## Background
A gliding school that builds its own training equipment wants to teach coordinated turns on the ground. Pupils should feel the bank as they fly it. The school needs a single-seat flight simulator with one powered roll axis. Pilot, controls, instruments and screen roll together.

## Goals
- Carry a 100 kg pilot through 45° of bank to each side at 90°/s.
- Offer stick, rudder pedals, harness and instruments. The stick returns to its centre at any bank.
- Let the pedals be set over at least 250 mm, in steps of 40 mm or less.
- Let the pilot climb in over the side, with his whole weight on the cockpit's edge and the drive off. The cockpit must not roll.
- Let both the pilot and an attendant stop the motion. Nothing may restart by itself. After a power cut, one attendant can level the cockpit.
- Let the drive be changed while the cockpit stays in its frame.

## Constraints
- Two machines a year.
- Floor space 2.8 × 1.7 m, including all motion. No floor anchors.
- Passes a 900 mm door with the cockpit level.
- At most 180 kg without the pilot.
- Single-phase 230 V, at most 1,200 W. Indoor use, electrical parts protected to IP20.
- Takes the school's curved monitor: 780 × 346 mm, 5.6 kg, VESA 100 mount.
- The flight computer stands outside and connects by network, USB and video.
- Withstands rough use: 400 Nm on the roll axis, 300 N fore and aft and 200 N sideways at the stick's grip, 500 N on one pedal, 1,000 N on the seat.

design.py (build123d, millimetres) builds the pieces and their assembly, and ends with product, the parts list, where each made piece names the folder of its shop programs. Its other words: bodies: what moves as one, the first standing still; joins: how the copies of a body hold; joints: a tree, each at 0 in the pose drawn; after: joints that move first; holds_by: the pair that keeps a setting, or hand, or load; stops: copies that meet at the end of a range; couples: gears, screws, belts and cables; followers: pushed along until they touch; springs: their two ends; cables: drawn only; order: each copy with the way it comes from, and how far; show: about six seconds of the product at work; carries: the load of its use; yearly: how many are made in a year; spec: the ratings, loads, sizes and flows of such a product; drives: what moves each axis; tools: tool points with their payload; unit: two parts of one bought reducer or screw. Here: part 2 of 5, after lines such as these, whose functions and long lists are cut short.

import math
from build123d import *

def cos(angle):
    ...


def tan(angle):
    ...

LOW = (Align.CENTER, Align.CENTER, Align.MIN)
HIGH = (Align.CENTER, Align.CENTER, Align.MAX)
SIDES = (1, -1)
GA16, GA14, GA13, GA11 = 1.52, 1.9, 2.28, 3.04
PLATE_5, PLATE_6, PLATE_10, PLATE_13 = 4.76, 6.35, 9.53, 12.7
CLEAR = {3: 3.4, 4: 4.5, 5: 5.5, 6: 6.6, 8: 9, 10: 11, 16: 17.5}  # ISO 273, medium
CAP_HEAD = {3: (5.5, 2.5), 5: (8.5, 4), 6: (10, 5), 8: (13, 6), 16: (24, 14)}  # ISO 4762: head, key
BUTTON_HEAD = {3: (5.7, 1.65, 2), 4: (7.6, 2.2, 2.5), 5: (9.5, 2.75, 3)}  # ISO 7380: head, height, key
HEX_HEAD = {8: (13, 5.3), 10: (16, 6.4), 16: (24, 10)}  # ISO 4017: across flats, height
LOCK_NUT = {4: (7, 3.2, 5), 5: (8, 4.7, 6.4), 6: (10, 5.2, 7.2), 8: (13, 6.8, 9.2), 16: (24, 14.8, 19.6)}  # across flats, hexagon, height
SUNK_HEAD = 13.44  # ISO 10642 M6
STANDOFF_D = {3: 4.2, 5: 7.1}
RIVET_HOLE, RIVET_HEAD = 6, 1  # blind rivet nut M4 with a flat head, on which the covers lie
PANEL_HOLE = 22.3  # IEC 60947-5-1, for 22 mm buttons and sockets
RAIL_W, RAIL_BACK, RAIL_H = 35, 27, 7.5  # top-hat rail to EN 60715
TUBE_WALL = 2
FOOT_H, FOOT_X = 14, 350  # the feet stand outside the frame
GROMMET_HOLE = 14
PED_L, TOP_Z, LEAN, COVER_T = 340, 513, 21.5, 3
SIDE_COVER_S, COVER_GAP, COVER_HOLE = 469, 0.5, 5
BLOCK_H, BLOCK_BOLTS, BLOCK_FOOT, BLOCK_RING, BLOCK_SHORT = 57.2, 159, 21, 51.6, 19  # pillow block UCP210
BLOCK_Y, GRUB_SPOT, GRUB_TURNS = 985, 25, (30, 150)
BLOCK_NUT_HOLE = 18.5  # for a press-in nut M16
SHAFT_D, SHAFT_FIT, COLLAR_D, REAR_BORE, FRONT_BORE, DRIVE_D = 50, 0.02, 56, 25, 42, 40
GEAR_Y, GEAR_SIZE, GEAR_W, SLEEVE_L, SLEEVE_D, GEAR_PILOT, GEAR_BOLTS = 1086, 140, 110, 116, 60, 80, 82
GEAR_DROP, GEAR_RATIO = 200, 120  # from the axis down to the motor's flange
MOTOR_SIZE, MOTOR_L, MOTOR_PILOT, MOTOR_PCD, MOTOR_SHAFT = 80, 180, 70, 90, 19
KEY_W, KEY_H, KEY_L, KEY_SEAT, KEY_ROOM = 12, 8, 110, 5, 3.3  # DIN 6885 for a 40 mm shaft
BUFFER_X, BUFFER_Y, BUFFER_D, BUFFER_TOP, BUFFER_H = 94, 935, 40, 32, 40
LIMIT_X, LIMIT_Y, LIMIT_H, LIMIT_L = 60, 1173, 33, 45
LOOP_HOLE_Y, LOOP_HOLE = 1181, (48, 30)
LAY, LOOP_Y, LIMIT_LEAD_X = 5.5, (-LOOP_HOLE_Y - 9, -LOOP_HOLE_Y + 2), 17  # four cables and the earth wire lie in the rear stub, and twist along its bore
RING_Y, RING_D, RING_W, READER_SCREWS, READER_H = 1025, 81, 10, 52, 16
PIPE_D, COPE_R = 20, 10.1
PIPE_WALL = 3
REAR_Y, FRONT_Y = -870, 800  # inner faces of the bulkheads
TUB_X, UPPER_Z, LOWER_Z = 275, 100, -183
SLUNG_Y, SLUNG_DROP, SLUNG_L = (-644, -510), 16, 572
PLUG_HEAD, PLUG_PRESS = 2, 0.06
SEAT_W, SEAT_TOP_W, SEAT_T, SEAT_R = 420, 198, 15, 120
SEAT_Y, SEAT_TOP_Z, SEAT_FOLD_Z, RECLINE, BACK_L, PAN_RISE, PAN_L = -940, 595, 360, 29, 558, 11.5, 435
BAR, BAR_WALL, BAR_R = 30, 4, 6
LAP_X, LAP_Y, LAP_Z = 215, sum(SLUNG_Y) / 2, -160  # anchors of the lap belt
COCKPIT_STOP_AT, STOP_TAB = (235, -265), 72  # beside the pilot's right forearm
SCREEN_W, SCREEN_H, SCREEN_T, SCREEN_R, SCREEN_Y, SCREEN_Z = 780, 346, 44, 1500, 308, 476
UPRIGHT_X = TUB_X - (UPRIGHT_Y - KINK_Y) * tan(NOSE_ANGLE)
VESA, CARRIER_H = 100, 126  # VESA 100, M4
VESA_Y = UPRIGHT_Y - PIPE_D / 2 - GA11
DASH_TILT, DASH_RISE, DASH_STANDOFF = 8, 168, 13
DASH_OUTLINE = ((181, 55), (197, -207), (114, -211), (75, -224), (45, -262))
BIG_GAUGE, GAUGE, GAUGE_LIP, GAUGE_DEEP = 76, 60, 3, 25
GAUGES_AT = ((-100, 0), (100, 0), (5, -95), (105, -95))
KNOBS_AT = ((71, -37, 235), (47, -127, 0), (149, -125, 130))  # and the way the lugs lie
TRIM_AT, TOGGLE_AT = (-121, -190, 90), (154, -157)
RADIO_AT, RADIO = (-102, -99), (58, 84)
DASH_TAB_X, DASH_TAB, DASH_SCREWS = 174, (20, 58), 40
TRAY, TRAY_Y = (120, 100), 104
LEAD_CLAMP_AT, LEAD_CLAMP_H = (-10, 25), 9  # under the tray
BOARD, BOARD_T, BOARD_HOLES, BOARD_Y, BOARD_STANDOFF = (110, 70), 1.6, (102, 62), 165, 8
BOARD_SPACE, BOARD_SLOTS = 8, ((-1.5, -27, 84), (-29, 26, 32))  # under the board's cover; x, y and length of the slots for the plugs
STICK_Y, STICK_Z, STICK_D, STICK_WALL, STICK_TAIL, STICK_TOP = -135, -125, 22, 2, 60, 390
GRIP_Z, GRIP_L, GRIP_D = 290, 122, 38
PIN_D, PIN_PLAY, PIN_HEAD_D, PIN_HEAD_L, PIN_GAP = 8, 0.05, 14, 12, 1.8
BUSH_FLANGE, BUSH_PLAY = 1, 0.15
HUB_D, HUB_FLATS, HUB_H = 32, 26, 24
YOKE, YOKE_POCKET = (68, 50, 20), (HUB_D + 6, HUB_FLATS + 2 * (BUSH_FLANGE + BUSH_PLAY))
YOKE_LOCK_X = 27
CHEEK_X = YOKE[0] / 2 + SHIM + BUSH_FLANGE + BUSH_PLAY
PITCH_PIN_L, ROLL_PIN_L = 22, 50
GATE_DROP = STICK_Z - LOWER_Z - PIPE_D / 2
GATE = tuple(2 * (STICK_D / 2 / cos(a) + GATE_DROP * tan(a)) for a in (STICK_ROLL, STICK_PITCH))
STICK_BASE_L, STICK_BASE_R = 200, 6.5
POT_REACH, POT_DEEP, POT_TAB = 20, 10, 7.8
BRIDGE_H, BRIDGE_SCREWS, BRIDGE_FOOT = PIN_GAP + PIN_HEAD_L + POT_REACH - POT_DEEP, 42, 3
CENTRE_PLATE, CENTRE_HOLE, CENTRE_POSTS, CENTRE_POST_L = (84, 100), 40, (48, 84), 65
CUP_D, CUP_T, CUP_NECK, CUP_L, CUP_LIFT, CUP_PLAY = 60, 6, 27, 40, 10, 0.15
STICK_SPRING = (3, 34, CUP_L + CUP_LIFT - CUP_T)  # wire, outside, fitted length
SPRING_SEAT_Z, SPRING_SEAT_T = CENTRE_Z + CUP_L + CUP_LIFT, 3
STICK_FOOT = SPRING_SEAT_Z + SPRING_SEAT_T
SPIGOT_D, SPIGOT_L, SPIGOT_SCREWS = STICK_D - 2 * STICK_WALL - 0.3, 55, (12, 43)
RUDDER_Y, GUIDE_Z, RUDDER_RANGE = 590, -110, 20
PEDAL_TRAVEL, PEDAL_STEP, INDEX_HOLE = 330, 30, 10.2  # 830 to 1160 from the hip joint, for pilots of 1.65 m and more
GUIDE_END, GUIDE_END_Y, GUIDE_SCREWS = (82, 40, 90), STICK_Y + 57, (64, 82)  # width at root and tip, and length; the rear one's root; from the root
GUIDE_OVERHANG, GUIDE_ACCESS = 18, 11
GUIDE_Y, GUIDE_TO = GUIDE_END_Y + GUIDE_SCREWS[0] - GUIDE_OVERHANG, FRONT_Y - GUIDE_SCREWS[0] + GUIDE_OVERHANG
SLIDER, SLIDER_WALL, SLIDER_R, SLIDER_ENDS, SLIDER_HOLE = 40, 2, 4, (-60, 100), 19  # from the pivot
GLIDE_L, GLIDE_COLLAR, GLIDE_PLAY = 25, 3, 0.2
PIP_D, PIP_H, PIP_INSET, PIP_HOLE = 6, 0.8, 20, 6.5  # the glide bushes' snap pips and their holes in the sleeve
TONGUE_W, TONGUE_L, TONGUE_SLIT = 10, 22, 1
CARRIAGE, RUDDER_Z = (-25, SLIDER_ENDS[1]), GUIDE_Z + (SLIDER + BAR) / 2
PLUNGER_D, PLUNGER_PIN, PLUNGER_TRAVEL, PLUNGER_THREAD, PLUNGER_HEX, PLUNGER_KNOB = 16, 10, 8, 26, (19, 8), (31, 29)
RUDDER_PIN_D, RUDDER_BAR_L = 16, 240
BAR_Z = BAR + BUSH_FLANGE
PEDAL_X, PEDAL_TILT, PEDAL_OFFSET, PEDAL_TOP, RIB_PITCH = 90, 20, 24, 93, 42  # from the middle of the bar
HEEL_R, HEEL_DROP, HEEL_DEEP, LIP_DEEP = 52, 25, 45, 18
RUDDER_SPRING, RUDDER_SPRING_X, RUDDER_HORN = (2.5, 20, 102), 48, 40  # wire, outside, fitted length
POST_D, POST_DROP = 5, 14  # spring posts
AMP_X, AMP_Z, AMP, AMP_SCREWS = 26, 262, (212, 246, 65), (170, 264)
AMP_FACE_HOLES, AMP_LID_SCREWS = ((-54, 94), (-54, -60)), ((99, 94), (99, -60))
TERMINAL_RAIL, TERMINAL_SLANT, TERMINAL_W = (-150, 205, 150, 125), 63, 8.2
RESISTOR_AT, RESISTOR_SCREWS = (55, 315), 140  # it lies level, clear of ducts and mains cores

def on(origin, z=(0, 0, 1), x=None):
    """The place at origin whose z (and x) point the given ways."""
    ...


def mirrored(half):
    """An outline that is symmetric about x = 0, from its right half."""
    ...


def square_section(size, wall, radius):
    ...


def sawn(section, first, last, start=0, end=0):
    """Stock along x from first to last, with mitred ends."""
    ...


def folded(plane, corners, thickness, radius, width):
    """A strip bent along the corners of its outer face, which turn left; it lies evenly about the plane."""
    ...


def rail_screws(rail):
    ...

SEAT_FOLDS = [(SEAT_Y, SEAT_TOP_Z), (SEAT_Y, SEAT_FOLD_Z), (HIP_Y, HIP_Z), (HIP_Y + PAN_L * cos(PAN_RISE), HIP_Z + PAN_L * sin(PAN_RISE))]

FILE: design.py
def make_stop_tab():
    """It lies on the right upper longeron, and carries the pilot's stop button at its origin."""
    with BuildPart() as plate:
        with BuildSketch() as outline:
            with Locations((-STOP_TAB / 2, 0)):
                Rectangle(STOP_TAB / 2 + TUB_X + 4 - COCKPIT_STOP_AT[0], STOP_TAB, align=(Align.MIN, Align.CENTER))
            fillet(outline.vertices().group_by(Axis.X)[0], 30)
            fillet(outline.vertices().group_by(Axis.X)[-1], 3)
            Circle(PANEL_HOLE / 2, mode=Mode.SUBTRACT)
        extrude(amount=GA11)
    return plate.part


def make_belt_anchor():
    """It straddles both slung tubes; its origin is the belt's bolt."""
    half, foot = SLUNG_Y[1] - LAP_Y, LOWER_Z - SLUNG_DROP - LAP_Z
    with BuildPart() as plate:
        with BuildSketch() as outline:
            Polygon(*mirrored([(half + 18, foot + 2), (half + 18, foot + 20), (25, 22)]), align=None)
            fillet(outline.vertices().filter_by(lambda v: v.Y > foot + 10), 8)
            with Locations(*[(side * half, foot) for side in SIDES]):
                Circle(COPE_R, mode=Mode.SUBTRACT)
            Circle(CLEAR[10] / 2, mode=Mode.SUBTRACT)
        extrude(amount=PLATE_5)
    return plate.part


def make_monitor_carrier():
    with BuildPart() as plate:
        with BuildSketch():
            RectangleRounded(2 * UPRIGHT_X + 10, CARRIER_H, 5)
            with GridLocations(VESA, VESA, 2, 2):
                Circle(CLEAR[4] / 2, mode=Mode.SUBTRACT)
            with GridLocations(135, 0, 3, 1):
                RectangleRounded(100, 70, 15, mode=Mode.SUBTRACT)
        extrude(amount=GA11)
    return plate.part


def make_board_tray():
    with BuildPart() as tray:
        with BuildSketch():
            with Locations((0, TRAY_Y + TRAY[1] / 2 - BOARD_Y)):
                RectangleRounded(*TRAY, 5)
            with GridLocations(*BOARD_HOLES, 2, 2):
                Circle(STANDOFF_D[3] / 2, mode=Mode.SUBTRACT)
        extrude(amount=GA14)
    return tray.part


def make_cockpit_board():
    with BuildPart() as board:
        with BuildSketch():
            Rectangle(*BOARD)
            with GridLocations(*BOARD_HOLES, 2, 2):
                Circle(3.2 / 2, mode=Mode.SUBTRACT)
        extrude(amount=BOARD_T)
    return board.part


def make_board_cover():
    """The plugs go in through its slots, which are too narrow for a finger."""
    with BuildPart() as cover:
        with BuildSketch():
            RectangleRounded(*BOARD, 3)
            with GridLocations(*BOARD_HOLES, 2, 2):
                Circle(CLEAR[3] / 2, mode=Mode.SUBTRACT)
            for x, y, length in BOARD_SLOTS:
                with Locations((x, y)):
                    SlotOverall(length, 10, mode=Mode.SUBTRACT)
        extrude(amount=COVER_T)
    return cover.part


DIALS = [Location((x, y), turn) for x, y, turn in (*KNOBS_AT, TRIM_AT)]
DASH_POSTS = [(side * DASH_TAB_X, end * DASH_SCREWS / 2 - DASH_RISE) for side in SIDES for end in SIDES]


def make_instrument_panel():
    with BuildPart() as panel:
        with BuildSketch() as outline:
            Polygon(*mirrored(DASH_OUTLINE[::-1]), align=None)
            fillet(outline.vertices().filter_by(lambda v: abs(v.X) > DASH_OUTLINE[0][0] + 1), 28)
            fillet(outline.vertices().group_by(Axis.Y)[0] + outline.vertices().group_by(Axis.Y)[-1], 3)
            Circle(BIG_GAUGE / 2 + 0.2, mode=Mode.SUBTRACT)
            with Locations(*GAUGES_AT):
                Circle(GAUGE / 2 + 0.2, mode=Mode.SUBTRACT)
            with Locations(RADIO_AT):
                RectangleRounded(*RADIO, 2, mode=Mode.SUBTRACT)
            with Locations(*DIALS):
                Circle(7.3 / 2, mode=Mode.SUBTRACT)
                with Locations((POT_TAB, 0)):
                    Circle(3 / 2, mode=Mode.SUBTRACT)
            with Locations(TOGGLE_AT):
                Circle(6.3 / 2, mode=Mode.SUBTRACT)
            with Locations(*DASH_POSTS):
                Circle(STANDOFF_D[5] / 2, mode=Mode.SUBTRACT)
        extrude(amount=GA11)
    return panel.part


# ---------------------------------------------------------------- stick and rudder

STICK_POSTS = [Pos(a * CENTRE_POSTS[0] / 2, b * CENTRE_POSTS[1] / 2) for a in SIDES for b in SIDES]
STICK_BASE_FOLDS = mirrored([(-CHEEK_X - PLATE_5, 14), (-CHEEK_X - PLATE_5, -GATE_DROP)])


def make_stick_base():
    outer, top = STICK_BASE_FOLDS[-1]
    end, ear, ledge = STICK_BASE_L / 2, BRIDGE_SCREWS / 2 + 8, GUIDE_Z - BAR / 2 - PLATE_6 - STICK_Z  # the pedal guide's rear end lies on the ledge
    with BuildPart() as base:
        add(folded(Plane.XZ, STICK_BASE_FOLDS, PLATE_5, STICK_BASE_R, STICK_BASE_L))
        with BuildSketch(Plane.YZ):
            Polygon((end, -GATE_DROP), (end, ledge), (50, ledge), (ear, top), (-ear, top), (-55, 22 - GATE_DROP), (-end, 22 - GATE_DROP), (-end, -GATE_DROP), align=None)
            Circle(10 / 2, mode=Mode.SUBTRACT)
        extrude(amount=outer, both=True, mode=Mode.INTERSECT)
        with Locations(*[on((0, side * BRIDGE_SCREWS / 2, 0), (1, 0, 0)) for side in SIDES]):
            Cylinder(3 / 2, 2 * outer, align=LOW, mode=Mode.SUBTRACT)
        with BuildSketch(Plane.XY.offset(-GATE_DROP)):
            RectangleRounded(*GATE, 5)  # the stick's tail stops on the edges of this gate
            with Locations(*STICK_POSTS):
                Circle(5 / 2)
        extrude(amount=PLATE_5, mode=Mode.SUBTRACT)
    return base.part


def make_stick_yoke():
    with BuildPart() as yoke:
        with BuildSketch():
            RectangleRounded(*YOKE[:2], 3)
            RectangleRounded(*YOKE_POCKET, 5, mode=Mode.SUBTRACT)
        extrude(amount=YOKE[2] / 2, both=True)
        Cylinder(PIN_D / 2, YOKE[0], rotation=(0, 90, 0), mode=Mode.SUBTRACT)
        Cylinder(10 / 2, YOKE[1], rotation=(90, 0, 0), mode=Mode.SUBTRACT)
        with Locations(*[(side * YOKE_LOCK_X, 0, 0) for side in SIDES]):
            Cylinder(4 / 2, YOKE[2], align=LOW, mode=Mode.SUBTRACT)
        with Locations(*[on((side * BRIDGE_SCREWS / 2, -YOKE[1] / 2, 0), (0, 1, 0)) for side in SIDES]):
            Cylinder(3 / 2, 8, align=LOW, mode=Mode.SUBTRACT)
            Cylinder(2.5 / 2, 10, align=LOW, mode=Mode.SUBTRACT)
    return yoke.part


HUB_STEPS = [(STICK_D, -HUB_H / 2), (HUB_D, HUB_H / 2), (STICK_D - CUP_PLAY, SPRING_SEAT_Z), (SPIGOT_D, STICK_FOOT + SPIGOT_L)]  # diameter, upper end
STICK_SCREWS = [on((0, 0, STICK_FOOT + z), (1, 0, 0)) for z in SPIGOT_SCREWS]


def make_stick_hub():
    """Tail, a body whose flats bear on the roll bushes, the centring cup's guide, and a spigot for the stick."""
    with BuildPart() as hub:
        start = -STICK_TAIL
        for d, end in HUB_STEPS:
            with Locations((0, 0, start)):
                Cylinder(d / 2, end - start, align=LOW)
            start = end
        rims = hub.edges().filter_by(GeomType.CIRCLE).sort_by(Axis.Z)
        chamfer([rims[0], rims[-1]], 1)
        with Locations(*[(0, side * HUB_FLATS, 0) for side in SIDES]):
            Box(HUB_D, HUB_FLATS, HUB_H, mode=Mode.SUBTRACT)
        Cylinder(PIN_D / 2, HUB_D, rotation=(90, 0, 0), mode=Mode.SUBTRACT)
        Cylinder(4 / 2, HUB_D, rotation=(0, 90, 0), align=LOW, mode=Mode.SUBTRACT)
        with Locations(*STICK_SCREWS):
            Cylinder(5 / 2, STICK_D, mode=Mode.SUBTRACT)
    return hub.part


def make_stick():
    with BuildPart() as stick:
        with BuildSketch(Plane.XY.offset(STICK_FOOT)):
            Circle(STICK_D / 2)
            Circle(STICK_D / 2 - STICK_WALL, mode=Mode.SUBTRACT)
        extrude(amount=STICK_TOP - STICK_FOOT)
        with Locations(*STICK_SCREWS):
            Cylinder(CLEAR[5] / 2, STICK_D, align=LOW, mode=Mode.SUBTRACT)
    return stick.part


def make_stick_grip():
    r = GRIP_D / 2
    with BuildPart() as grip:
        with BuildSketch(Plane.XZ):
            with BuildLine():
                Polyline((0, STICK_TOP - GRIP_Z), (STICK_D / 2 + 0.15, STICK_TOP - GRIP_Z), (STICK_D / 2 + 0.15, 1), (STICK_D / 2 + 1.15, 0), (r - 3, 0))
                ThreePointArc((r - 3, 0), (r, GRIP_L / 2), (r - 2, GRIP_L - 5))
                RadiusArc((r - 2, GRIP_L - 5), (r - 7, GRIP_L), -5.5)
                Polyline((r - 7, GRIP_L), (0, GRIP_L), (0, STICK_TOP - GRIP_Z))
            make_face()
        revolve(axis=Axis.Z)
    return grip.part


def pot_socket(part):
    """The end at z = 0 takes a potentiometer's 6 mm shaft, locked by an M3 set screw on its flat."""
    with BuildPart() as pin:
        add(part)
        Cylinder(6.1 / 2, POT_DEEP + 0.5, align=HIGH, mode=Mode.SUBTRACT)
        with Locations(on((0, 0, -POT_DEEP / 2), (0, 1, 0))):
            Cylinder(3 / 2, PIN_HEAD_D, align=LOW, mode=Mode.SUBTRACT)
    return pin.part


def pin_steps(length):
    return [(PIN_HEAD_D, PIN_HEAD_L), (PIN_D - PIN_PLAY, PIN_HEAD_L + length)]


def gimbal_pin(length):
    with BuildPart() as pin:
        for d, end in pin_steps(length):
            Cylinder(d / 2, end, align=HIGH)
        chamfer([pin.edges().sort_by(Axis.Z)[0], pin.edges().sort_by(Axis.Z)[-1]], 0.5)
    return pot_socket(pin.part)


def make_pitch_pin():
    return gimbal_pin(PITCH_PIN_L)


def make_roll_pin():
    return gimbal_pin(ROLL_PIN_L)


def make_centring_plate():
    with BuildPart() as plate:
        with BuildSketch():
            RectangleRounded(*CENTRE_PLATE, 8)
            Circle(CENTRE_HOLE / 2, mode=Mode.SUBTRACT)
            with Locations(*STICK_POSTS):
                Circle(CLEAR[5] / 2, mode=Mode.SUBTRACT)
        extrude(amount=GA11)
    return plate.part


def make_centring_cup():
    with BuildPart() as cup:
        Cylinder(CUP_D / 2, CUP_T, align=LOW)
        Cylinder(CUP_NECK / 2, CUP_L, align=LOW)
        chamfer([cup.edges().sort_by(Axis.Z)[0], cup.edges().sort_by(Axis.Z)[-1]], 0.5)
        Cylinder(STICK_D / 2, CUP_L, align=LOW, mode=Mode.SUBTRACT)
    return cup.part


def make_sensor_bridge():
    with BuildPart() as bridge:
        with BuildSketch(Plane.XZ):
            Polygon(*mirrored([(13.5, BRIDGE_H - 2), (13.5, 0), (BRIDGE_SCREWS / 2 + 4.5, 0), (BRIDGE_SCREWS / 2 + 4.5, BRIDGE_FOOT), (16.5, BRIDGE_FOOT), (16.5, BRIDGE_H)]), align=None)
        extrude(amount=YOKE[2] / 2, both=True)
        with BuildSketch():
            Circle(7.3 / 2)
            with Locations((-POT_TAB, 0)):
                Circle(3 / 2)
            with GridLocations(BRIDGE_SCREWS, 0, 2, 1):
                Circle(CLEAR[3] / 2)
        extrude(amount=BRIDGE_H, mode=Mode.SUBTRACT)
    return bridge.part


def coil(wire, outer, length):
    with BuildPart() as spring:
        Cylinder(outer / 2, length, align=LOW)
        Cylinder(outer / 2 - wire, length, align=LOW, mode=Mode.SUBTRACT)
    return spring.part


def make_stick_spring():
    return coil(*STICK_SPRING)


def make_rudder_spring():
    return coil(*RUDDER_SPRING)


INDEX_Y = range(RUDDER_Y - PEDAL_TRAVEL, RUDDER_Y + 1, PEDAL_STEP)
GUIDE_SCREW_Y = [y for s in GUIDE_SCREWS for y in (GUIDE_END_Y + s, FRONT_Y - s)]
GUIDE_STOP_Y = [y + end * (GLIDE_COLLAR + CAP_HEAD[6][0] / 2) for y, end in ((INDEX_Y[0] + SLIDER_ENDS[0], -1), (RUDDER_Y + SLIDER_ENDS[1], 1))]


def make_pedal_guide():
    """The carriage's rail, with a hole in its underside for each of the carriage's places."""
    with BuildPart() as guide:
        add(sawn(square_section(BAR, BAR_WALL, BAR_R), GUIDE_Y, GUIDE_TO))
        with Locations(*[(y, 0, 0) for y in INDEX_Y]):
            Cylinder(INDEX_HOLE / 2, BAR, align=HIGH, mode=Mode.SUBTRACT)
        with Locations(*[(y, 0, 0) for y in GUIDE_SCREW_Y + GUIDE_STOP_Y]):
            Cylinder(CLEAR[6] / 2, 2 * BAR, mode=Mode.SUBTRACT)
        with Locations(*[(y, 0, 0) for y in GUIDE_SCREW_Y]):
            Cylinder(GUIDE_ACCESS / 2, BAR, align=LOW, mode=Mode.SUBTRACT)  # screw and key go in here
    return guide.part


def make_guide_end():
    """One lies on the stick base, and one stands out from the front bulkhead; the guide is screwed on both."""
    root, tip, length = GUIDE_END
    with BuildPart() as plate:
        with BuildSketch() as outline:
            Polygon(*mirrored([(root / 2, 0), (root / 2, length / 2), (tip / 2, length)]), align=None)
            fillet(outline.vertices().filter_by(lambda v: v.Y > 1), 6)
            with Locations(*[(0, s) for s in GUIDE_SCREWS]):
                Circle(6 / 2, mode=Mode.SUBTRACT)
        extrude(amount=PLATE_6)
    return plate.part


def make_carriage_sleeve():
    with BuildPart() as sleeve:
        add(sawn(square_section(SLIDER, SLIDER_WALL, SLIDER_R), *SLIDER_ENDS))
        Cylinder(SLIDER_HOLE / 2, 2 * SLIDER, mode=Mode.SUBTRACT)  # room for the rudder pin above; below, it centres the plunger's weld nut
        with Locations((SLIDER_ENDS[0] + PIP_INSET, 0, 0), (SLIDER_ENDS[1] - PIP_INSET, 0, 0)):
            Cylinder(PIP_HOLE / 2, 2 * SLIDER, rotation=(90, 0, 0), mode=Mode.SUBTRACT)
    return sleeve.part


def make_pedal_carriage():
    with BuildPart() as carriage:
        add(sawn(square_section(BAR, BAR_WALL, BAR_R), *CARRIAGE))
        Cylinder(RUDDER_PIN_D / 2, 2 * BAR, mode=Mode.SUBTRACT)
        with Locations(on((0, 0, 0), (0, -1, 0))):
            Cylinder(4 / 2, BAR, align=LOW, mode=Mode.SUBTRACT)
    return carriage.part


def make_rudder_bar():
    with BuildPart() as bar:
        add(sawn(square_section(BAR, BAR_WALL, BAR_R), -RUDDER_BAR_L / 2, RUDDER_BAR_L / 2))
        Cylinder(18 / 2, 2 * BAR, mode=Mode.SUBTRACT)
        with GridLocations(BRIDGE_SCREWS, 0, 2, 1):
            Cylinder(3 / 2, BAR, align=LOW, mode=Mode.SUBTRACT)
        with GridLocations(2 * RUDDER_SPRING_X, 0, 2, 1):
            Cylinder(4 / 2, BAR, align=HIGH, mode=Mode.SUBTRACT)
    return bar.part


RUDDER_PIN_L = PIN_GAP + PIN_HEAD_L + BAR + BAR_Z + 1
RUDDER_GROOVE = (15.2, 1.1)  # for a circlip DIN 471 16
RUDDER_GROOVE_Z = PIN_GAP + PIN_HEAD_L - BUSH_FLANGE - BUSH_PLAY


def make_rudder_pin():
    with BuildPart() as pin:
        Cylinder((RUDDER_PIN_D - PIN_PLAY) / 2, RUDDER_PIN_L, align=HIGH)
        chamfer(pin.edges().filter_by(GeomType.CIRCLE), 0.5)
        with BuildSketch(Plane.XY.offset(-RUDDER_GROOVE_Z)):
            Circle(RUDDER_PIN_D)
            Circle(RUDDER_GROOVE[0] / 2, mode=Mode.SUBTRACT)
        extrude(amount=RUDDER_GROOVE[1], mode=Mode.SUBTRACT)
    return pot_socket(pin.part)


PEDAL_R, LIP_L = HEEL_R + GA14 + 1, HEEL_DROP + PEDAL_TOP
LIP_OUTLINE = [(LIP_L, 0), (LIP_L, LIP_DEEP - 6), (LIP_L - 8, LIP_DEEP), (0, HEEL_DEEP)]


def make_pedal():
    """The sole plate; its origin is the middle of the heel."""
    with BuildPart() as pedal:
        with BuildSketch() as outline:
            Circle(PEDAL_R)
            Rectangle(2 * PEDAL_R, LIP_L + 5, align=(Align.CENTER, Align.MIN))
            fillet(outline.vertices().group_by(Axis.Y)[-1], 5)
            with Locations((0, LIP_L / 2 - 15)), GridLocations(RIB_PITCH + 26, 36, 2, 4):
                Circle(14 / 2, mode=Mode.SUBTRACT)
        extrude(amount=GA13)
    return pedal.part


def make_heel_cup():
    """A strip that is rolled round the heel, and runs up both edges of the pedal as a lip."""
    with BuildPart() as cup:
        with BuildSketch():
            for radius, mode in ((HEEL_R + GA14, Mode.ADD), (HEEL_R, Mode.SUBTRACT)):
                with Locations((0, LIP_L)):
                    SlotCenterToCenter(2 * LIP_L, 2 * radius, rotation=90, mode=mode)
        extrude(amount=HEEL_DEEP)
        with BuildSketch(Plane.YZ):
            Polygon((-PEDAL_R, 0), *LIP_OUTLINE, (-PEDAL_R, HEEL_DEEP), align=None)
        extrude(amount=PEDAL_R, both=True, mode=Mode.INTERSECT)
    return cup.part


def make_pedal_rib():
    """Two of these go over the bar, and set a pedal at its slope on their edge at x = -PEDAL_OFFSET."""
    with BuildPart() as rib:
        with BuildSketch() as outline:
            Polygon((-PEDAL_OFFSET, -HEEL_DROP - 40), (-PEDAL_OFFSET + 6, -HEEL_DROP - 40), (PEDAL_OFFSET + 3, -16), (PEDAL_OFFSET - 6, 32),
                    (-PEDAL_OFFSET + 6, PEDAL_TOP - 5), (-PEDAL_OFFSET, PEDAL_TOP - 5), align=None)
            fillet(outline.vertices().filter_by(lambda v: v.X > 0), 10)
            RectangleRounded(BAR + 0.3, BAR + 0.3, BAR_R - 1, rotation=PEDAL_TILT, mode=Mode.SUBTRACT)
        extrude(amount=GA11)
    return rib.part


RUDDER_POST_Y = RUDDER_SPRING[2] + POST_D


def make_rudder_stop():
    nose, wing = BAR / 2 / cos(RUDDER_RANGE) + RUDDER_HORN * tan(RUDDER_RANGE), RUDDER_SPRING_X + 10
    with BuildPart() as stop:
        with BuildSketch():
            Polygon(*mirrored([(RUDDER_HORN, nose), (RUDDER_HORN, RUDDER_POST_Y - 25), (wing, RUDDER_POST_Y - 10), (wing, RUDDER_POST_Y + 7),
                               (RUDDER_HORN, RUDDER_POST_Y + 7), (BAR, CARRIAGE[1])]), align=None)
            with Locations(*[(side * RUDDER_SPRING_X, RUDDER_POST_Y) for side in SIDES]):
                Circle(4 / 2, mode=Mode.SUBTRACT)
            with Locations((0, (nose + CARRIAGE[1]) / 2)):
                RectangleRounded(RUDDER_HORN + 8, 40, 10, mode=Mode.SUBTRACT)
        extrude(amount=PLATE_10)
    return stop.part


# ---------------------------------------------------------------- standard parts

def hexagon(across, z=0):
    with BuildSketch(Plane.XY.offset(z)) as outline:
        RegularPolygon(across / 2, 6, major_radius=False)
    return outline.sketch


def make_cap_screw(d, length):
    head, key = CAP_HEAD[d]
    with BuildPart() as screw:
        Cylinder(head / 2, d, align=LOW)
        Cylinder(d / 2, length, align=HIGH)
        extrude(hexagon(key, d), amount=-d / 2, mode=Mode.SUBTRACT)
    return screw.part


def make_button_screw(d, length):
    head, height, key = BUTTON_HEAD[d]
    with BuildPart() as screw:
        with BuildSketch(Plane.XZ):
            with BuildLine():
                Polyline((0.62 * key, height), (0, height), (0, -length), (d / 2, -length), (d / 2, 0), (head / 2, 0), (head / 2, 0.15 * height))
                RadiusArc((head / 2, 0.15 * height), (0.62 * key, height), -0.6 * head)
            make_face()
        revolve(axis=Axis.Z)
        extrude(hexagon(key, height), amount=-0.6 * height, mode=Mode.SUBTRACT)
    return screw.part


def make_hex_bolt(d, length):
    across, height = HEX_HEAD[d]
    with BuildPart() as bolt:
        extrude(hexagon(across), amount=height)
        Cylinder(d / 2, length, align=HIGH)
    return bolt.part


def make_sunk_screw(length):
    with BuildPart() as screw:
        Cone(6 / 2, SUNK_HEAD / 2, (SUNK_HEAD - 6) / 2, align=HIGH)
        Cylinder(6 / 2, length, align=HIGH)
        extrude(hexagon(4), amount=-2.5, mode=Mode.SUBTRACT)
    return screw.part


def make_set_screw(d, length):
    with BuildPart() as screw:
        Cylinder(d / 2, length, align=HIGH)
        chamfer(screw.edges().sort_by(Axis.Z)[0], min(0.12 * d, 0.6))
        extrude(hexagon(d / 2), amount=-d / 2, mode=Mode.SUBTRACT)
    return screw.part


def make_nut(d, across, height):
    with BuildPart() as nut:
        extrude(hexagon(across), amount=height)
        Cylinder(d / 2, height, align=LOW, mode=Mode.SUBTRACT)
    return nut.part


def make_lock_nut(d):
    across, flats, height = LOCK_NUT[d]
    with BuildPart() as nut:
        extrude(hexagon(across), amount=flats)
        Cylinder(0.45 * across, height, align=LOW)
        Cylinder(d / 2, height, align=LOW, mode=Mode.SUBTRACT)
    return nut.part


def make_ring(bore, outside, height):
    """A washer, sleeve, standoff or ring on z = 0."""
    with BuildPart() as ring:
        Cylinder(outside / 2, height, align=LOW)
        Cylinder(bore / 2, height, align=LOW, mode=Mode.SUBTRACT)
    return ring.part


def make_blind_standoff():
    with BuildPart() as standoff:
        Cylinder((STANDOFF_D[5] + 0.09) / 2, DASH_STANDOFF + GA11, align=LOW)
        with Locations((0, 0, DASH_STANDOFF + GA11)):
            Cylinder(5 / 2, 10, align=HIGH, mode=Mode.SUBTRACT)
    return standoff.part


def make_ring_nut(d, outside, height):
    with BuildPart() as nut:
        add(make_ring(d, outside, height))
        with PolarLocations(outside / 2, 12):
            Cylinder(1.2, height, align=LOW, mode=Mode.SUBTRACT)
    return nut.part


def make_circlip(groove, outside, thickness):
    with BuildPart() as clip:
        add(make_ring(groove, outside, thickness))
        Box(0.12 * groove, outside, thickness, align=(Align.CENTER, Align.MAX, Align.MIN), mode=Mode.SUBTRACT)
    return clip.part


def make_key():
    with BuildPart() as key:
        with BuildSketch():
            SlotOverall(KEY_L, KEY_W)
        extrude(amount=KEY_H)
    return key.part


def make_flanged_bush(bore, flange, length):
    with BuildPart() as bush:
        Cylinder(flange / 2, BUSH_FLANGE, align=LOW)
        Cylinder(bore / 2 + 1, length - BUSH_FLANGE, align=HIGH)
        Cylinder(bore / 2, 2 * length, mode=Mode.SUBTRACT)
    return bush.part


def make_levelling_foot():
    with BuildPart() as foot:
        Cylinder(10 / 2, 40, align=LOW)
        extrude(hexagon(17), amount=-7)
        with Locations((0, 0, -FOOT_H)):
            Cylinder(40 / 2, 5, align=LOW)
        with Locations((0, 0, 5 - FOOT_H)):
            Cone(14.5, 10, 2, align=LOW)
    return foot.part


STUB_CABLES = ((LAY, LAY, 6), (-LAY, LAY, 6.5), (LAY, -LAY, 4.5), (-LAY, -LAY, 5), (0, 0, 2.6))  # video, supply, USB, stop line, earth


def make_cable_grip():
    """A slit rubber block that grips each cable where it passes the rear top plate."""
    with BuildPart() as grip:
        with BuildSketch():
            RectangleRounded(*LOOP_HOLE, 8)
        extrude(amount=-PLATE_13)
        for z in (0, -PLATE_13 - 1.5):
            with BuildSketch(Plane.XY.offset(z)):
                RectangleRounded(LOOP_HOLE[0] + 1.6, LOOP_HOLE[1] + 1.6, 8.8)
            extrude(amount=1.5)
        for x, y, d in (*[(x, sum(LOOP_Y) / 2 - z, d) for x, z, d in STUB_CABLES], *[(side * LIMIT_LEAD_X, -LOOP_HOLE_Y, 4) for side in SIDES]):
            with Locations((x, y + LOOP_HOLE_Y)):
                Cylinder(d / 2, 3 * PLATE_13, mode=Mode.SUBTRACT)
    return grip.part


def make_grommet(wall):
    with BuildPart() as grommet:
        Cylinder(GROMMET_HOLE / 2, wall, align=HIGH)
        Cylinder(GROMMET_HOLE / 2 + 2, 2, align=LOW)
        with Locations((0, 0, -wall)):
            Cylinder(GROMMET_HOLE / 2 + 0.8, 2, align=HIGH)
        Cylinder(10 / 2, 3 * PLATE_13, mode=Mode.SUBTRACT)
    return grommet.part


def make_stub_grip():
    """The same in the mouth of the rear stub; the cables twist between the two."""
    with BuildPart() as grip:
        Cylinder(1.04 * REAR_BORE / 2, 12, align=LOW)  # squeezed into the bore
        Cylinder(REAR_BORE / 2 + 3, 2, align=HIGH)
        for x, y, d in STUB_CABLES:
            with Locations((x, y)):
                Cylinder(d / 2, 3 * PLATE_13, mode=Mode.SUBTRACT)
    return grip.part


def make_cable_tie():
    """Closed round the right lower longeron, whose axis is z, and the cables beside it."""
    with BuildSketch() as bundle:
        Circle(PIPE_D / 2)
        Polygon((0, 0), (-4, 9), (-19, 44), (-25, 46), (-35, 35), (-40, 22), (-7, -7), align=None)
    with BuildPart() as tie:
        with BuildSketch():
            add(bundle.sketch)
            offset(amount=1.3)
            with Locations((-26, 6.5)):
                Rectangle(8, 5.6, rotation=-41)
            add(bundle.sketch, mode=Mode.SUBTRACT)
        extrude(amount=4.8 / 2, both=True)
    return tie.part


def tube_plug(size, corner, wall, depth):
    """A head, and a shank with two ribs that fold back in the tube. A round tube's corner is half its size."""
    rib = wall - PLUG_PRESS / 2
    with BuildPart() as plug:
        for z, inset, height in ((0, 0, PLUG_HEAD), (-depth, wall + 0.5, depth), (-depth, rib, 1.2), (-depth / 2, rib, 1.2)):
            with BuildSketch(Plane.XY.offset(z)):
                if corner == size / 2:
                    Circle(corner - inset)
                else:
                    RectangleRounded(size - 2 * inset, size - 2 * inset, corner - inset)
            extrude(amount=height)
        chamfer(plug.edges().group_by(Axis.Z)[-1], 0.8)
    return plug.part


def make_tube_plug():
    return tube_plug(PIPE_D, PIPE_D / 2, PIPE_WALL, 6)


def make_square_plug():
    return tube_plug(BAR, BAR_R, BAR_WALL, 10)


def make_rivet_nut():
    """As it is set, with its neck folded to a collar behind the tube's wall."""
    with BuildPart() as nut:
        Cylinder(9 / 2, RIVET_HEAD, align=LOW)
        Cylinder(RIVET_HOLE / 2, 8, align=HIGH)
        with Locations((0, 0, -TUBE_WALL)):
            Cylinder(8 / 2, 1.2, align=HIGH)
        Cylinder(4 / 2, 20, mode=Mode.SUBTRACT)
        Cylinder(4.7 / 2, 7, mode=Mode.SUBTRACT)
    return nut.part


def make_glide_bush():
    """It is pushed into the carriage's sleeve until the pips on its two tongues snap in; the guide that it slides on then keeps them there."""
    shank = SLIDER - 2 * SLIDER_WALL
    with BuildPart() as bush:
        with Locations((0, 0, -PIP_INSET)):
            Cylinder(PIP_D / 2, shank + 2 * PIP_H, rotation=(0, 90, 0))
        with BuildSketch(Plane.XZ):  # the pips' lead-in
            Polygon(*mirrored([(shank / 2, -PIP_INSET - PIP_HOLE / 2), (shank / 2 + 2 * PIP_H, -PIP_INSET + PIP_HOLE / 2)]), align=None)
        extrude(amount=PIP_D, both=True, mode=Mode.INTERSECT)
        with BuildSketch():
            RectangleRounded(SLIDER - 1, SLIDER - 1, SLIDER_R)
        extrude(amount=GLIDE_COLLAR)
        with BuildSketch():
            RectangleRounded(shank, shank, SLIDER_R - SLIDER_WALL)
        extrude(amount=-GLIDE_L)
        chamfer(bush.edges().group_by(Axis.Z)[0], 0.8)
        with BuildSketch():
            RectangleRounded(BAR + 2 * GLIDE_PLAY, BAR + 2 * GLIDE_PLAY, BAR_R)
        extrude(amount=GLIDE_L, both=True, mode=Mode.SUBTRACT)
        with Locations(*[(0, side * (TONGUE_W + TONGUE_SLIT) / 2, -GLIDE_L) for side in SIDES]):
            Box(SLIDER, TONGUE_SLIT, TONGUE_L, align=LOW, mode=Mode.SUBTRACT)
    return bush.part


def make_plunger_body():
    with BuildPart() as body:
        Cylinder(PLUNGER_D / 2, PLUNGER_THREAD, align=HIGH)
        chamfer(body.edges().sort_by(Axis.Z)[0], 0.9)
        extrude(hexagon(PLUNGER_HEX[0]), amount=PLUNGER_HEX[1])
        Cylinder(PLUNGER_PIN / 2 + 0.03, 4 * PLUNGER_THREAD, mode=Mode.SUBTRACT)
    return body.part


def make_plunger_pin():
    low, r, height = PLUNGER_HEX[1] + 0.3, PLUNGER_KNOB[0] / 2, PLUNGER_KNOB[1]
    with BuildPart() as pin:
        with Locations((0, 0, low)):
            Cylinder(PLUNGER_PIN / 2, low + PLUNGER_THREAD + PLUNGER_TRAVEL, align=HIGH)
        chamfer(pin.edges().sort_by(Axis.Z)[0], 0.8)
        with BuildSketch(Plane.XZ) as knob:
            Polygon((0, low), (0.6 * r, low), (0.6 * r, low + 0.35 * height), (r, low + 0.55 * height), (r, low + height), (0, low + height), align=None)
            fillet(knob.vertices().sort_by_distance((r, low + height, 0))[0], 9)
        revolve(axis=Axis.Z)
    return pin.part


def make_press_nut():
    """Its knurled collar is pressed into the plate that lies at z < 0."""
    with BuildPart() as nut:
        Cylinder(25 / 2, 13, align=LOW)
        Cylinder(BLOCK_NUT_HOLE / 2 + 0.04, 4, align=HIGH)
        Cylinder(16 / 2, 30, mode=Mode.SUBTRACT)
    return nut.part


def make_centring_post():
    with BuildPart() as post:
        extrude(hexagon(8), amount=CENTRE_POST_L)
        Cylinder(5 / 2, 8, align=HIGH)
        with Locations((0, 0, CENTRE_POST_L)):
            Cylinder(5 / 2, 10, align=HIGH, mode=Mode.SUBTRACT)
    return post.part


def make_board_spacer():
    with BuildPart() as spacer:
        extrude(hexagon(5.5), amount=BOARD_SPACE)
        Cylinder(3 / 2, 6, align=HIGH)
        with Locations((0, 0, BOARD_SPACE)):
            Cylinder(3 / 2, 5, align=HIGH, mode=Mode.SUBTRACT)
    return spacer.part


def make_lead_clamp():
    with BuildPart() as clamp:
        Box(19, 19, 1.5, align=LOW)
        Box(10, 12, LEAD_CLAMP_H, align=LOW)
        with Locations(on((0, 0, LEAD_CLAMP_H / 2), (0, 1, 0))):
            Cylinder(4 / 2, 19, mode=Mode.SUBTRACT)
    return clamp.part


def reel_case():
    """On the face of its anchor, at z = 0, with the strap wound in."""
    with BuildPart() as case:
        with BuildSketch(Plane.YZ):
            RectangleRounded(70, 55, 12, align=(Align.CENTER, Align.MAX))
        extrude(amount=70 / 2, both=True)
        Cylinder(10 / 2, 13, align=HIGH, mode=Mode.SUBTRACT)
    return case.part


def make_belt_reel():
    """The lap belt's tongue stands beside the seat."""
    with BuildPart() as reel:
        add(reel_case())
        with Locations((0, 20, 0)):
            Box(47, 90, 1.3, align=(Align.CENTER, Align.MIN, Align.MAX))
        with BuildSketch():
            with Locations((0, 112)):
                RectangleRounded(60, 24, 6)
                RectangleRounded(22, 50, 6, align=(Align.CENTER, Align.MIN))
            with Locations((0, 148)):
                Rectangle(12, 12, mode=Mode.SUBTRACT)
        extrude(amount=-3)
    return reel.part


def make_shoulder_reel():
    """Its strap is drawn up behind the seat and through a slot; the lap belt goes through the eye, so that one buckle shuts all four points."""
    with BuildPart() as reel:
        add(reel_case())
        with BuildSketch(Plane.XY.offset(-26)):
            with Locations((0, 45)):
                RectangleRounded(74, 26, 8)
                with Locations((0, 3)):
                    SlotOverall(64, 9, mode=Mode.SUBTRACT)
        extrude(amount=-3)
    return reel.part

def make_belt_buckle():
    with BuildPart() as buckle:
        with BuildSketch():
            SlotCenterPoint((0, 50), (0, 100), 28)
        extrude(amount=-3)
        Cylinder(20 / 2, 13, align=HIGH)
        with BuildSketch(Plane.XY.offset(-3)):
            with Locations((0, 125)):
                RectangleRounded(46, 75, 10)
        extrude(amount=24)
        with Locations((0, 162.5, 6)):
            Box(24, 60, 4, mode=Mode.SUBTRACT)
        Cylinder(10 / 2, 13, align=HIGH, mode=Mode.SUBTRACT)
    return buckle.part


def make_buffer():
    with BuildPart() as buffer:
        Cone(BUFFER_D / 2, BUFFER_TOP / 2, BUFFER_H, align=LOW)
        fillet(buffer.edges().sort_by(Axis.Z)[-1], 2)
        Cylinder(8 / 2, 12, align=HIGH)
    return buffer.part


def make_spring_post():
    with BuildPart() as post:
        extrude(hexagon(7), amount=3)
        Cylinder(POST_D / 2, POST_DROP + 8, align=LOW)
        Cylinder(4 / 2, 5, align=HIGH)
        with Locations((0, 0, POST_DROP)):
            Torus(POST_D / 2 + 0.3, 1.1, mode=Mode.SUBTRACT)  # the spring's hook lies here
    return post.part


def make_pillow_block():
    """UCP210: the cast housing with the insert's outer ring."""
    hub = 56.8
    with BuildPart() as housing:
        with BuildSketch():
            RectangleRounded(206, 60, 18)
            with GridLocations(BLOCK_BOLTS, 0, 2, 1):
                SlotOverall(25, 20, mode=Mode.SUBTRACT)
        extrude(amount=BLOCK_FOOT)
        with BuildSketch(Plane.XZ):
            with Locations((0, BLOCK_H)):
                Circle(hub)
            Polygon(*mirrored([(1.12 * hub, BLOCK_FOOT / 2), (hub, BLOCK_H)]), align=None)
        extrude(amount=19, both=True)
        with Locations(Pos(0, 0, BLOCK_H) * Rot(0, 40, 0)):
            Cylinder(3.5, hub + 3, align=LOW)  # grease nipple
            Cylinder(2.2, hub + 7, align=LOW)
        with Locations(*[on((0, side * 12, BLOCK_H), (0, side, 0)) for side in SIDES]):
            Cylinder(43, 10, align=LOW, mode=Mode.SUBTRACT)
        with Locations(on((0, 0, BLOCK_H), (0, 1, 0))):
            Cylinder(62.6 / 2, 60, mode=Mode.SUBTRACT)
    return housing.part


GRUB_WAYS = [Rot(0, 0, turn) * on((0, 0, GRUB_SPOT), (1, 0, 0)) for turn in GRUB_TURNS]


def make_bearing_ring():
    """The insert's inner ring, tapped for two grub screws in its long end."""
    with BuildPart() as ring:
        with Locations((0, 0, -BLOCK_SHORT)):
            add(make_ring(SHAFT_D, 62.5, BLOCK_RING))
        with Locations(*GRUB_WAYS):
            Cylinder(10 / 2, SHAFT_D, align=LOW, mode=Mode.SUBTRACT)
    return ring.part


# ---------------------------------------------------------------- bought units

MOTOR_BOLTS = [(a * MOTOR_PCD / 2 * cos(45), b * MOTOR_PCD / 2 * cos(45)) for a in SIDES for b in SIDES]
SUN_Z = 75
GEAR_HOLES = [(a * GEAR_BOLTS / 2, b * GEAR_BOLTS / 2) for a in SIDES for b in SIDES]


def make_reducer_case():
    """Bevel stage round the hollow shaft (along y), planetary stages and the motor's adapter below it."""
    with BuildPart() as case:
        with BuildSketch(Plane.XZ):
            RectangleRounded(GEAR_SIZE, GEAR_SIZE, 16)
        extrude(amount=GEAR_W / 2, both=True)
        Cylinder(GEAR_PILOT / 2, SLEEVE_L - 1, rotation=(90, 0, 0))
        Cylinder(GEAR_W / 2 - 1, GEAR_DROP - 40, align=HIGH)
        with BuildSketch(Plane.XY.offset(-GEAR_DROP)):
            RectangleRounded(90, 90, 8)
        extrude(amount=40)
        Cylinder(SLEEVE_D / 2 + 0.05, 2 * SLEEVE_L, rotation=(90, 0, 0), mode=Mode.SUBTRACT)
        Cylinder(20.1 / 2, GEAR_DROP, align=HIGH, mode=Mode.SUBTRACT)
        with Locations((0, 0, -GEAR_DROP)):
            Cylinder(42 / 2, 50.1, align=LOW, mode=Mode.SUBTRACT)
            with Locations((0, 0, SUN_Z)):
                Cylinder(30.2 / 2, 20.2, mode=Mode.SUBTRACT)
            Cylinder(MOTOR_PILOT / 2, 4, align=LOW, mode=Mode.SUBTRACT)
            with Locations(*MOTOR_BOLTS):
                Cylinder(6 / 2, 14, align=LOW, mode=Mode.SUBTRACT)
        with Locations(*[on((x, GEAR_W / 2, z), (0, -1, 0)) for x, z in GEAR_HOLES]):
            Cylinder(8 / 2, 18, align=LOW, mode=Mode.SUBTRACT)
    return case.part


def make_reducer_output():
    with BuildPart() as sleeve:
        Cylinder(SLEEVE_D / 2, SLEEVE_L)
        Cylinder(DRIVE_D / 2, SLEEVE_L, mode=Mode.SUBTRACT)
        chamfer(sleeve.edges().filter_by(GeomType.CIRCLE), 0.5)
        Box(KEY_W, DRIVE_D / 2 + KEY_ROOM, SLEEVE_L, align=(Align.CENTER, Align.MIN, Align.CENTER), mode=Mode.SUBTRACT)
    return sleeve.part


def make_reducer_input():
    with BuildPart() as hub:
        with Locations((0, 0, 6)):
            Cylinder(38 / 2, 44, align=LOW)
            Cylinder(20 / 2, GEAR_DROP - SLEEVE_D / 2 - 7, align=LOW)
        with Locations((0, 0, SUN_Z)):
            Cylinder(30 / 2, 20)  # the first sun wheel
        Cylinder(MOTOR_SHAFT / 2, 42, align=LOW, mode=Mode.SUBTRACT)
        Box(6, MOTOR_SHAFT / 2 + 2.8, 42, align=(Align.CENTER, Align.MIN, Align.MIN), mode=Mode.SUBTRACT)
    return hub.part


MOTOR_PLUGS = ((MOTOR_SIZE / 2 + 22, 0, 65 - MOTOR_L), (MOTOR_SIZE / 2 + 22, 0, 20 - MOTOR_L))  # power with brake, encoder


def make_motor_case():
    with BuildPart() as case:
        with BuildSketch():
            RectangleRounded(MOTOR_SIZE, MOTOR_SIZE, 6)
        extrude(amount=-MOTOR_L)
        with BuildSketch(Plane.XY.offset(-10)):
            with Locations(*[(1.25 * x, 1.25 * y) for x, y in MOTOR_BOLTS]):
                RectangleRounded(30, 30, 7)
        extrude(amount=-MOTOR_L, mode=Mode.SUBTRACT)
        Cylinder(MOTOR_PILOT / 2 - 0.01, 3, align=LOW)
        with Locations(*[on(plug, (1, 0, 0)) for plug in MOTOR_PLUGS]):
            Cylinder(11, 25, align=HIGH)
        with Locations(*MOTOR_BOLTS):
            Cylinder(CLEAR[6] / 2, 20, mode=Mode.SUBTRACT)
        with Locations((0, 0, 3)):
            Cylinder(MOTOR_SHAFT / 2 + 0.05, 150, align=HIGH, mode=Mode.SUBTRACT)
        with Locations((0, 0, -65)):
            Cylinder(21.5, 80.2, mode=Mode.SUBTRACT)
    return case.part


def make_motor_shaft():
    with BuildPart() as shaft:
        with Locations((0, 0, 40)):
            Cylinder(MOTOR_SHAFT / 2 - 0.01, 186.9, align=HIGH)
        with Locations((0, 0, -65)):
            Cylinder(21, 80)  # the rotor
        with Locations((0, MOTOR_SHAFT / 2 - 0.5, 23)):
            Box(6, 6, 28)  # its key
    return shaft.part


RING_LOCK = on((0, 0, RING_W / 2), (0, 1, 0))


def make_encoder_ring():
    with BuildPart() as ring:
        add(make_ring(SHAFT_D, RING_D, RING_W))
        with Locations(RING_LOCK):
            Cylinder(5 / 2, RING_D, align=LOW, mode=Mode.SUBTRACT)
    return ring.part


def make_encoder_reader():
    with BuildPart() as reader:
        Box(READER_SCREWS - 14, 14, READER_H, align=LOW)
        with BuildSketch():
            SlotCenterToCenter(READER_SCREWS, 14)
            with GridLocations(READER_SCREWS, 0, 2, 1):
                Circle(CLEAR[4] / 2, mode=Mode.SUBTRACT)
        extrude(amount=3)
    return reader.part


def make_limit_switch():
    with BuildPart() as switch:
        Cylinder(12 / 2, LIMIT_L, align=LOW)
    return switch.part


def make_monitor():
    """Curved, 21:9. The middle of the screen is its origin, and it faces -y."""
    back = VESA_Y - SCREEN_Y
    with BuildPart() as monitor:
        with BuildSketch():
            with Locations((0, -SCREEN_R)):
                Circle(SCREEN_R + SCREEN_T)
                Circle(SCREEN_R, mode=Mode.SUBTRACT)
            Rectangle(SCREEN_W, SCREEN_W, mode=Mode.INTERSECT)
        extrude(amount=SCREEN_H / 2, both=True)
        with BuildSketch(Plane.XZ.offset(-back)):
            RectangleRounded(VESA + 60, VESA + 60, 12)
        extrude(amount=back - SCREEN_T / 2)
        with Locations(*[on((a * VESA / 2, back, b * VESA / 2), (0, -1, 0)) for a in SIDES for b in SIDES]):
            Cylinder(4 / 2, 12, align=LOW, mode=Mode.SUBTRACT)
    return monitor.part


def make_gauge(hole):
    with BuildPart() as gauge:
        Cylinder(hole / 2 + GAUGE_LIP, 2, align=LOW)
        Cylinder(hole / 2, GAUGE_DEEP, align=HIGH)
        with Locations((0, 0, 2)):
            Cylinder(hole / 2 - 1, 1.5, align=HIGH, mode=Mode.SUBTRACT)
    return gauge.part


def snap_in(size, rim, height, deep, panel):
    """A unit for a rectangular cut-out: a rim in front of the panel, and two catches behind it."""
    with BuildPart() as unit:
        with BuildSketch():
            RectangleRounded(size[0] + 2 * rim, size[1] + 2 * rim, rim + 1)
        extrude(amount=height)
        with BuildSketch():
            RectangleRounded(size[0] - 0.3, size[1] - 0.3, 2)
        extrude(amount=-deep)
        with BuildSketch(Plane.XZ):
            Polygon(*mirrored([(size[0] / 2 - 0.2, -panel - 7), (size[0] / 2 + 0.6, -panel - 0.05)]), align=None)
        extrude(amount=size[1] / 5, both=True)
    return unit.part


def make_radio():
    with BuildPart() as radio:
        add(snap_in(RADIO, 4, 3, 28, GA11))
        with Locations((-6, 22, 3), (-6, -20, 3)):
            Cylinder(11, 10, align=LOW)
    return radio.part


def make_data_socket():
    with BuildPart() as socket:
        Cylinder(29 / 2, 4, align=LOW)
        Cylinder(22 / 2, 28, align=HIGH)
        with Locations((0, 0, 4)):
            Box(15, 11, 14, align=HIGH, mode=Mode.SUBTRACT)
    return socket.part


def make_pot_body():
    with BuildPart() as body:
        Cylinder(16.5 / 2, 8.5, align=HIGH)
        Cylinder(7 / 2, 7, align=LOW)
        with Locations((0, -6.25, -2.6)):
            Box(14, 12.5, 1.4)
        with Locations(*[(x, -8.75, -3.5) for x in (-5, 0, 5)]):
            Box(2.2, 17.5, 0.5)
        with Locations((POT_TAB, 0, 0.5)):
            Box(0.9, 2.4, 2)
        with Locations((0, 0, -1.5)):
            Cylinder(6.1 / 2, 9, align=LOW, mode=Mode.SUBTRACT)
    return body.part


def make_pot_shaft():
    with BuildPart() as shaft:
        with Locations((0, 0, -1.4)):
            Cylinder(6 / 2, POT_REACH + 1.4, align=LOW)
        with Locations((0, 1.5, POT_REACH)):
            Box(10, 10, POT_DEEP, align=(Align.CENTER, Align.MIN, Align.MAX), mode=Mode.SUBTRACT)
    return shaft.part


def make_knob(d):
    """It is pushed on a potentiometer's flatted shaft, in that shaft's coordinates."""
    with BuildPart() as knob:
        with Locations((0, 0, GA11 + 1)):
            Cylinder(d / 2, POT_REACH - 2, align=LOW)
        fillet(knob.edges().sort_by(Axis.Z)[-1], 1.5)
        Cylinder(7, 9, align=LOW, mode=Mode.SUBTRACT)
        add(make_pot_shaft(), mode=Mode.SUBTRACT)
    return knob.part


def make_toggle():
    with BuildPart() as toggle:
        Box(8, 13, 11, align=HIGH)
        Cylinder(6 / 2, 8.5, align=LOW)
        with Locations((0, 0, 7)):
            Cone(1.2, 1.6, 12, align=LOW)
    return toggle.part


def make_top_hat_rail(size):
    with BuildPart() as rail:
        with BuildSketch(Plane.YZ):
            Polygon(*mirrored([(RAIL_BACK / 2, 0), (RAIL_BACK / 2, RAIL_H - 1), (RAIL_W / 2, RAIL_H - 1), (RAIL_W / 2, RAIL_H), (RAIL_BACK / 2 - 1, RAIL_H), (RAIL_BACK / 2 - 1, 1)]), align=None)
        extrude(amount=size[2] / 2, both=True)
        with Locations(*rail_screws(size)):
            Cylinder(5.2 / 2, 4, mode=Mode.SUBTRACT)
    return rail.part


def rail_module(width, height, depth, shoulder):
    """A housing that snaps on the rail, with a step for its terminals at each end."""
    with BuildPart() as module:
        with BuildSketch(Plane.YZ):
            Polygon(*mirrored([(RAIL_W / 2 + 0.1, RAIL_H), (RAIL_W / 2 + 0.1, RAIL_H - 1.05), (RAIL_W / 2 - 0.6, RAIL_H - 1.05), (RAIL_W / 2 + 0.5, 3), (height / 2, 3),
                               (height / 2, depth - shoulder), (height / 2 - 12, depth - shoulder), (height / 2 - 12, depth)]), align=None)
        extrude(amount=width / 2, both=True)
        with Locations((0, 0, depth - shoulder)), GridLocations(7.5, height - 12, max(int(width / 7.5), 1), 2):
            Cylinder(2.2, 4, align=HIGH, mode=Mode.SUBTRACT)
    return module.part


SUPPLY, RELAY, CONTACTOR, BREAKER, FILTER, TERMINAL = (110, 96, 100, 12), (22.5, 92, 102, 16), (45, 130, 96, 10), (36, 85, 72, 24), (45, 90, 66, 14), (TERMINAL_W - 0.1, 50, 46, 10)
BATTERY = (110, 90, 84, 14)
MODULES = {"Safety relay": (-192, RELAY), "Contactor": (-157, CONTACTOR), "Mains filter": (-105, FILTER), "Standby battery": (105, BATTERY), "Circuit breaker": (192, BREAKER)}  # along the lower rail


def make_power_supply():
    with BuildPart() as supply:
        add(rail_module(*SUPPLY))
        with Locations((12, 0, SUPPLY[2])), GridLocations(9, 13, 8, 5):
            Box(4, 9, 3, align=HIGH, mode=Mode.SUBTRACT)  # vents
    return supply.part


def make_terminal_strip(length, width, height):
    with BuildPart() as strip:
        Box(length, width, height, align=LOW)
        with Locations((0, 0, height)), GridLocations(10, 0, int(length / 10), 1):
            Cylinder(2.5, 3, align=HIGH, mode=Mode.SUBTRACT)
    return strip.part


def make_amplifier():
    """It lies flat on its plate, with its sockets at the left and its power terminals on top."""
    width, height, depth = AMP
    with BuildPart() as amplifier:
        Box(width, height, depth, align=LOW)
        with BuildSketch():
            RectangleRounded(AMP_SCREWS[0] + 24, AMP_SCREWS[1] + 16, 3)
            with GridLocations(*AMP_SCREWS, 2, 2):
                Circle(COVER_HOLE / 2, mode=Mode.SUBTRACT)
        extrude(amount=2)
        with Locations((-width / 2, 100, 32), (-width / 2, 30, 32)):
            Box(16, 30, 16)
        with Locations(on((-width / 2, 66, 32), (-1, 0, 0))):
            Cylinder(13, 10, align=LOW)
        with Locations((0, -height / 2, 44)), GridLocations(12, 0, 15, 1):
            Box(5, 6, 24, mode=Mode.SUBTRACT)  # air inlet
        with Locations(*[(x, y, depth) for x, y in AMP_FACE_HOLES]):
            Cylinder(2.5, 3, align=HIGH, mode=Mode.SUBTRACT)
        with Locations(*[(x, y, depth) for x, y in AMP_LID_SCREWS]):
            Cylinder(3.5, 1.5, align=HIGH, mode=Mode.SUBTRACT)
            Cylinder(2.8, 3)  # screws of its lid
        with BuildSketch(Plane.XY.offset(depth - 2)):
            Rectangle(width, height)
            offset(amount=-0.8, mode=Mode.SUBTRACT)
        extrude(amount=-0.8, mode=Mode.SUBTRACT)  # the lid's seam
    return amplifier.part


def make_braking_resistor():
    with BuildPart() as resistor:
        Box(40, RESISTOR_SCREWS - 20, 20, align=LOW)
        with BuildSketch():
            Rectangle(40, RESISTOR_SCREWS + 14)
            with GridLocations(0, RESISTOR_SCREWS, 1, 2):
                Circle(COVER_HOLE / 2, mode=Mode.SUBTRACT)
        extrude(amount=2)
    return resistor.part


def make_earth_lug():
    with BuildPart() as lug:
        with BuildSketch():
            SlotCenterPoint((0, 6), (0, 12), 8)
            Circle(4.3 / 2, mode=Mode.SUBTRACT)
        extrude(amount=1)
        with Locations(on((0, 8, 2.5), (0, 1, 0))):
            Cylinder(2.2, 9, align=LOW)
    return lug.part


def make_duct(length, width, height):
    """Slotted wiring duct with its lid, along x, stuck down at z = 0."""
    with BuildPart() as duct:
        with BuildSketch(Plane.YZ):
            Rectangle(width, height, align=(Align.CENTER, Align.MIN))
            offset(amount=-1.6, mode=Mode.SUBTRACT)
        extrude(amount=length / 2, both=True)
        with Locations((0, 0, height / 2)), GridLocations(12.5, 0, int(length / 12.5) - 1, 1):
            Box(6, 2 * width, height - 14, mode=Mode.SUBTRACT)
    return duct.part


# ---------------------------------------------------------------- the dummy, in the tub's coordinates

def limb(stations):
    """A smooth limb through (x, y, z, radius) stations."""
    spots = [Vector(*s[:3]) for s in stations]
    ways = [spots[min(k + 1, len(spots) - 1)] - spots[max(k - 1, 0)] for k in range(len(spots))]
    return Solid.make_loft([Wire.make_circle(s[3], Plane(p, x_dir=Vector(1, 0, 0) - w.normalized() * w.normalized().X, z_dir=w)) for s, p, w in zip(stations, spots, ways)])


def flipped(stations, side):
    return [(side * x, y, z, r) for x, y, z, r in stations]


LEG_X, KNEE_Y, ANKLE_Y = 90, -178, 335
THIGH = [(78, -560, 16, 74), (84, -450, 44, 70), (LEG_X, -320, 44, 58), (LEG_X, -240, 41, 50), (LEG_X, KNEE_Y, 41, 43)]
SHANK = [(KNEE_Y, 41, 41), (-80, 34, 46), (75, 3, 32), (190, -8, 29), (ANKLE_Y, -54, 33)]  # y, z, radius
FOOT = [(-105, 385, 20, 25), (-88, 388, 34, 62), (-45, 410, 42, 95), (0, 470, 50, 78), (50, 482, 54, 66), (95, 472, 52, 56), (130, 455, 42, 42), (150, 440, 20, 18)]  # z, y, half width, half depth
SHOULDER, SHOULDER_R = (227, -711, 338), 50
LEFT_ARM = [(224, -690, 338, 40), (208, -590, 342, 48), (190, -485, 342, 42), (176, -408, 340, 24)]
LEFT_FOREARM = [(176, -398, 340, 26), (166, -345, 340, 31), (148, -250, 340, 24), (130, -160, 340, 17)]
RIGHT_ARM = [(226, -695, 328, 40), (222, -620, 278, 47), (214, -535, 222, 41), (208, -472, 182, 24)]
RIGHT_FOREARM = [(206, -465, 180, 26), (190, -412, 170, 31), (164, -325, 152, 24), (138, -240, 136, 17)]
TRUNK = [(-125, -560, 165, 85), (-85, -572, 182, 112), (-30, -605, 152, 128), (30, -630, 138, 132), (150, -695, 130, 132), (280, -735, 140, 125), (380, -752, 140, 102), (430, -755, 124, 72), (462, -760, 62, 52)]
HEAD = [(115, -35), (92, 28), (62, 78), (20, 92), (-35, 94), (-86, 76), (-114, 25), (-98, -25), (-35, -72), (45, -100), (108, -95)]  # from its middle
HEAD_AT, HEAD_W, HEAD_CROWN = (-765, 570), 136, 1.06
NOSE = [(-668, 505), (-630, 522), (-658, 570), (-680, 570)]
SEAM_R, SHOULDER_SEAM, KNEE_GAP, SOLE_Y = 2, 28, 6, 492


def shoulder_ball():
    """About z, with a seam on the side toward the trunk."""
    with BuildPart() as ball:
        Sphere(SHOULDER_R)
        with Locations((0, 0, -SHOULDER_SEAM)):
            Torus(math.sqrt(SHOULDER_R ** 2 - SHOULDER_SEAM ** 2), SEAM_R, mode=Mode.SUBTRACT)
    return ball.part


def make_dummy():
    with BuildPart() as dummy:
        for z, y, half_width, half_depth in TRUNK:
            with BuildSketch(Plane((0, y, z))):
                RectangleRounded(2 * half_width, 2 * half_depth, 0.7 * half_depth)
        loft(ruled=True)
        with BuildSketch(Plane.YZ) as seat:
            Polygon(*SEAT_FOLDS, (SEAT_FOLDS[-1][0], SEAT_TOP_Z), align=None)
            fillet(seat.vertices().sort_by(Axis.Y)[0], SEAT_R + SEAT_T)
            offset(amount=-SEAT_T)
        extrude(amount=SEAT_W, both=True, mode=Mode.INTERSECT)
        with Locations((0, -768, 480)):
            Cylinder(39, 110)
        for x, size in ((-HEAD_W / 2, 1), (0, HEAD_CROWN), (HEAD_W / 2, 1)):
            with BuildSketch(Plane((x, *HEAD_AT), (0, 1, 0), (1, 0, 0))):
                with BuildLine():
                    Spline(*[(y * size, z * size) for y, z in HEAD], periodic=True)
                make_face()
        loft()
        with BuildSketch(Plane.YZ):
            with Locations((-778, 580)):
                SlotOverall(66, 28, rotation=85)  # ears
        extrude(amount=HEAD_W / 2 + 5, both=True)
        with BuildSketch(Plane.YZ):
            Polygon(*NOSE, align=None)
        extrude(amount=14, both=True)
        with Locations(on((0, *SHOULDER[1:]), (1, 0, 0))):
            Cylinder(19, 2 * SHOULDER[0])
        for side, arm, forearm in ((-1, LEFT_ARM, LEFT_FOREARM), (1, RIGHT_ARM, RIGHT_FOREARM)):
            arm, forearm = flipped(arm, side), flipped(forearm, side)
            for stations in (arm, forearm, flipped(THIGH, side)):
                add(limb(stations))
            with Locations(on((side * SHOULDER[0], *SHOULDER[1:]), (side, 0, 0), (0, -1, 0))):
                add(shoulder_ball())
            for (x, y, z, _), radius in ((arm[-1], 29), (forearm[-1], 20)):
                with Locations((x, y, z)):
                    Sphere(radius)
            with Locations(on(forearm[-1][:3], (0, 1, 0), (1, 0, 0)) * Rot(-5 * side, -8 * side, 0)):
                with Locations((0, 0, 12)):
                    Box(70, 20, 76, align=LOW)
                with Locations((0, 0, 84)), GridLocations(18, 0, 4, 1):
                    Cylinder(6, 104, align=LOW)
                with Locations((0, 0, 84)), GridLocations(18, 0, 4, 1):
                    Sphere(8)  # knuckles
                with Locations((0, 10, 48)), GridLocations(20, 0, 3, 1):
                    Box(8, 6, 40, mode=Mode.SUBTRACT)  # slots between the bones of the hand
                with Locations((42 * side, 0, 30)):
                    Box(20, 14, 24, align=LOW)
                    with Locations((3 * side, 0, 20)):
                        Cylinder(6, 55, align=LOW)
    return dummy.part


def make_dummy_shank():
    with BuildPart() as shank:
        for y, z, radius in SHANK:
            with BuildSketch(Plane((0, y, z), z_dir=(0, 1, 0))):
                Circle(radius)
        loft()
        with BuildSketch(Plane((0, *SHANK[0][:2]), z_dir=(0, 1, 0))):
            Circle(2 * SHANK[0][2])
            Circle(SHANK[0][2] - KNEE_GAP, mode=Mode.SUBTRACT)
        extrude(amount=KNEE_GAP, mode=Mode.SUBTRACT)  # seam at the knee
    return shank.part


def make_dummy_foot():
    with BuildPart() as foot:
        for z, y, half_width, half_depth in FOOT:
            with BuildSketch(Plane((0, y, z))):
                Ellipse(half_width, half_depth)
        loft()
        split(bisect_by=Plane((0, ANKLE_Y, 0), z_dir=(0, 1, 0)))
        with BuildSketch(Plane((0, SOLE_Y, 45), x_dir=(1, 0, 0), z_dir=(0, 1, 0))):
            Rectangle(300, 300)
            Ellipse(42, 62, mode=Mode.SUBTRACT)
        extrude(amount=2 * SEAM_R, mode=Mode.SUBTRACT)  # seam of the sole
    return foot.part


# ---------------------------------------------------------------- switches and inlet, to their makers' data sheets

EMERGENCY_STOP_D = 22  # threaded body in the hole
EMERGENCY_STOP_COLLAR = 29.5  # collar diameter
EMERGENCY_STOP_COLLAR_H = 11  # collar height
EMERGENCY_STOP_HEAD = 40  # mushroom head diameter
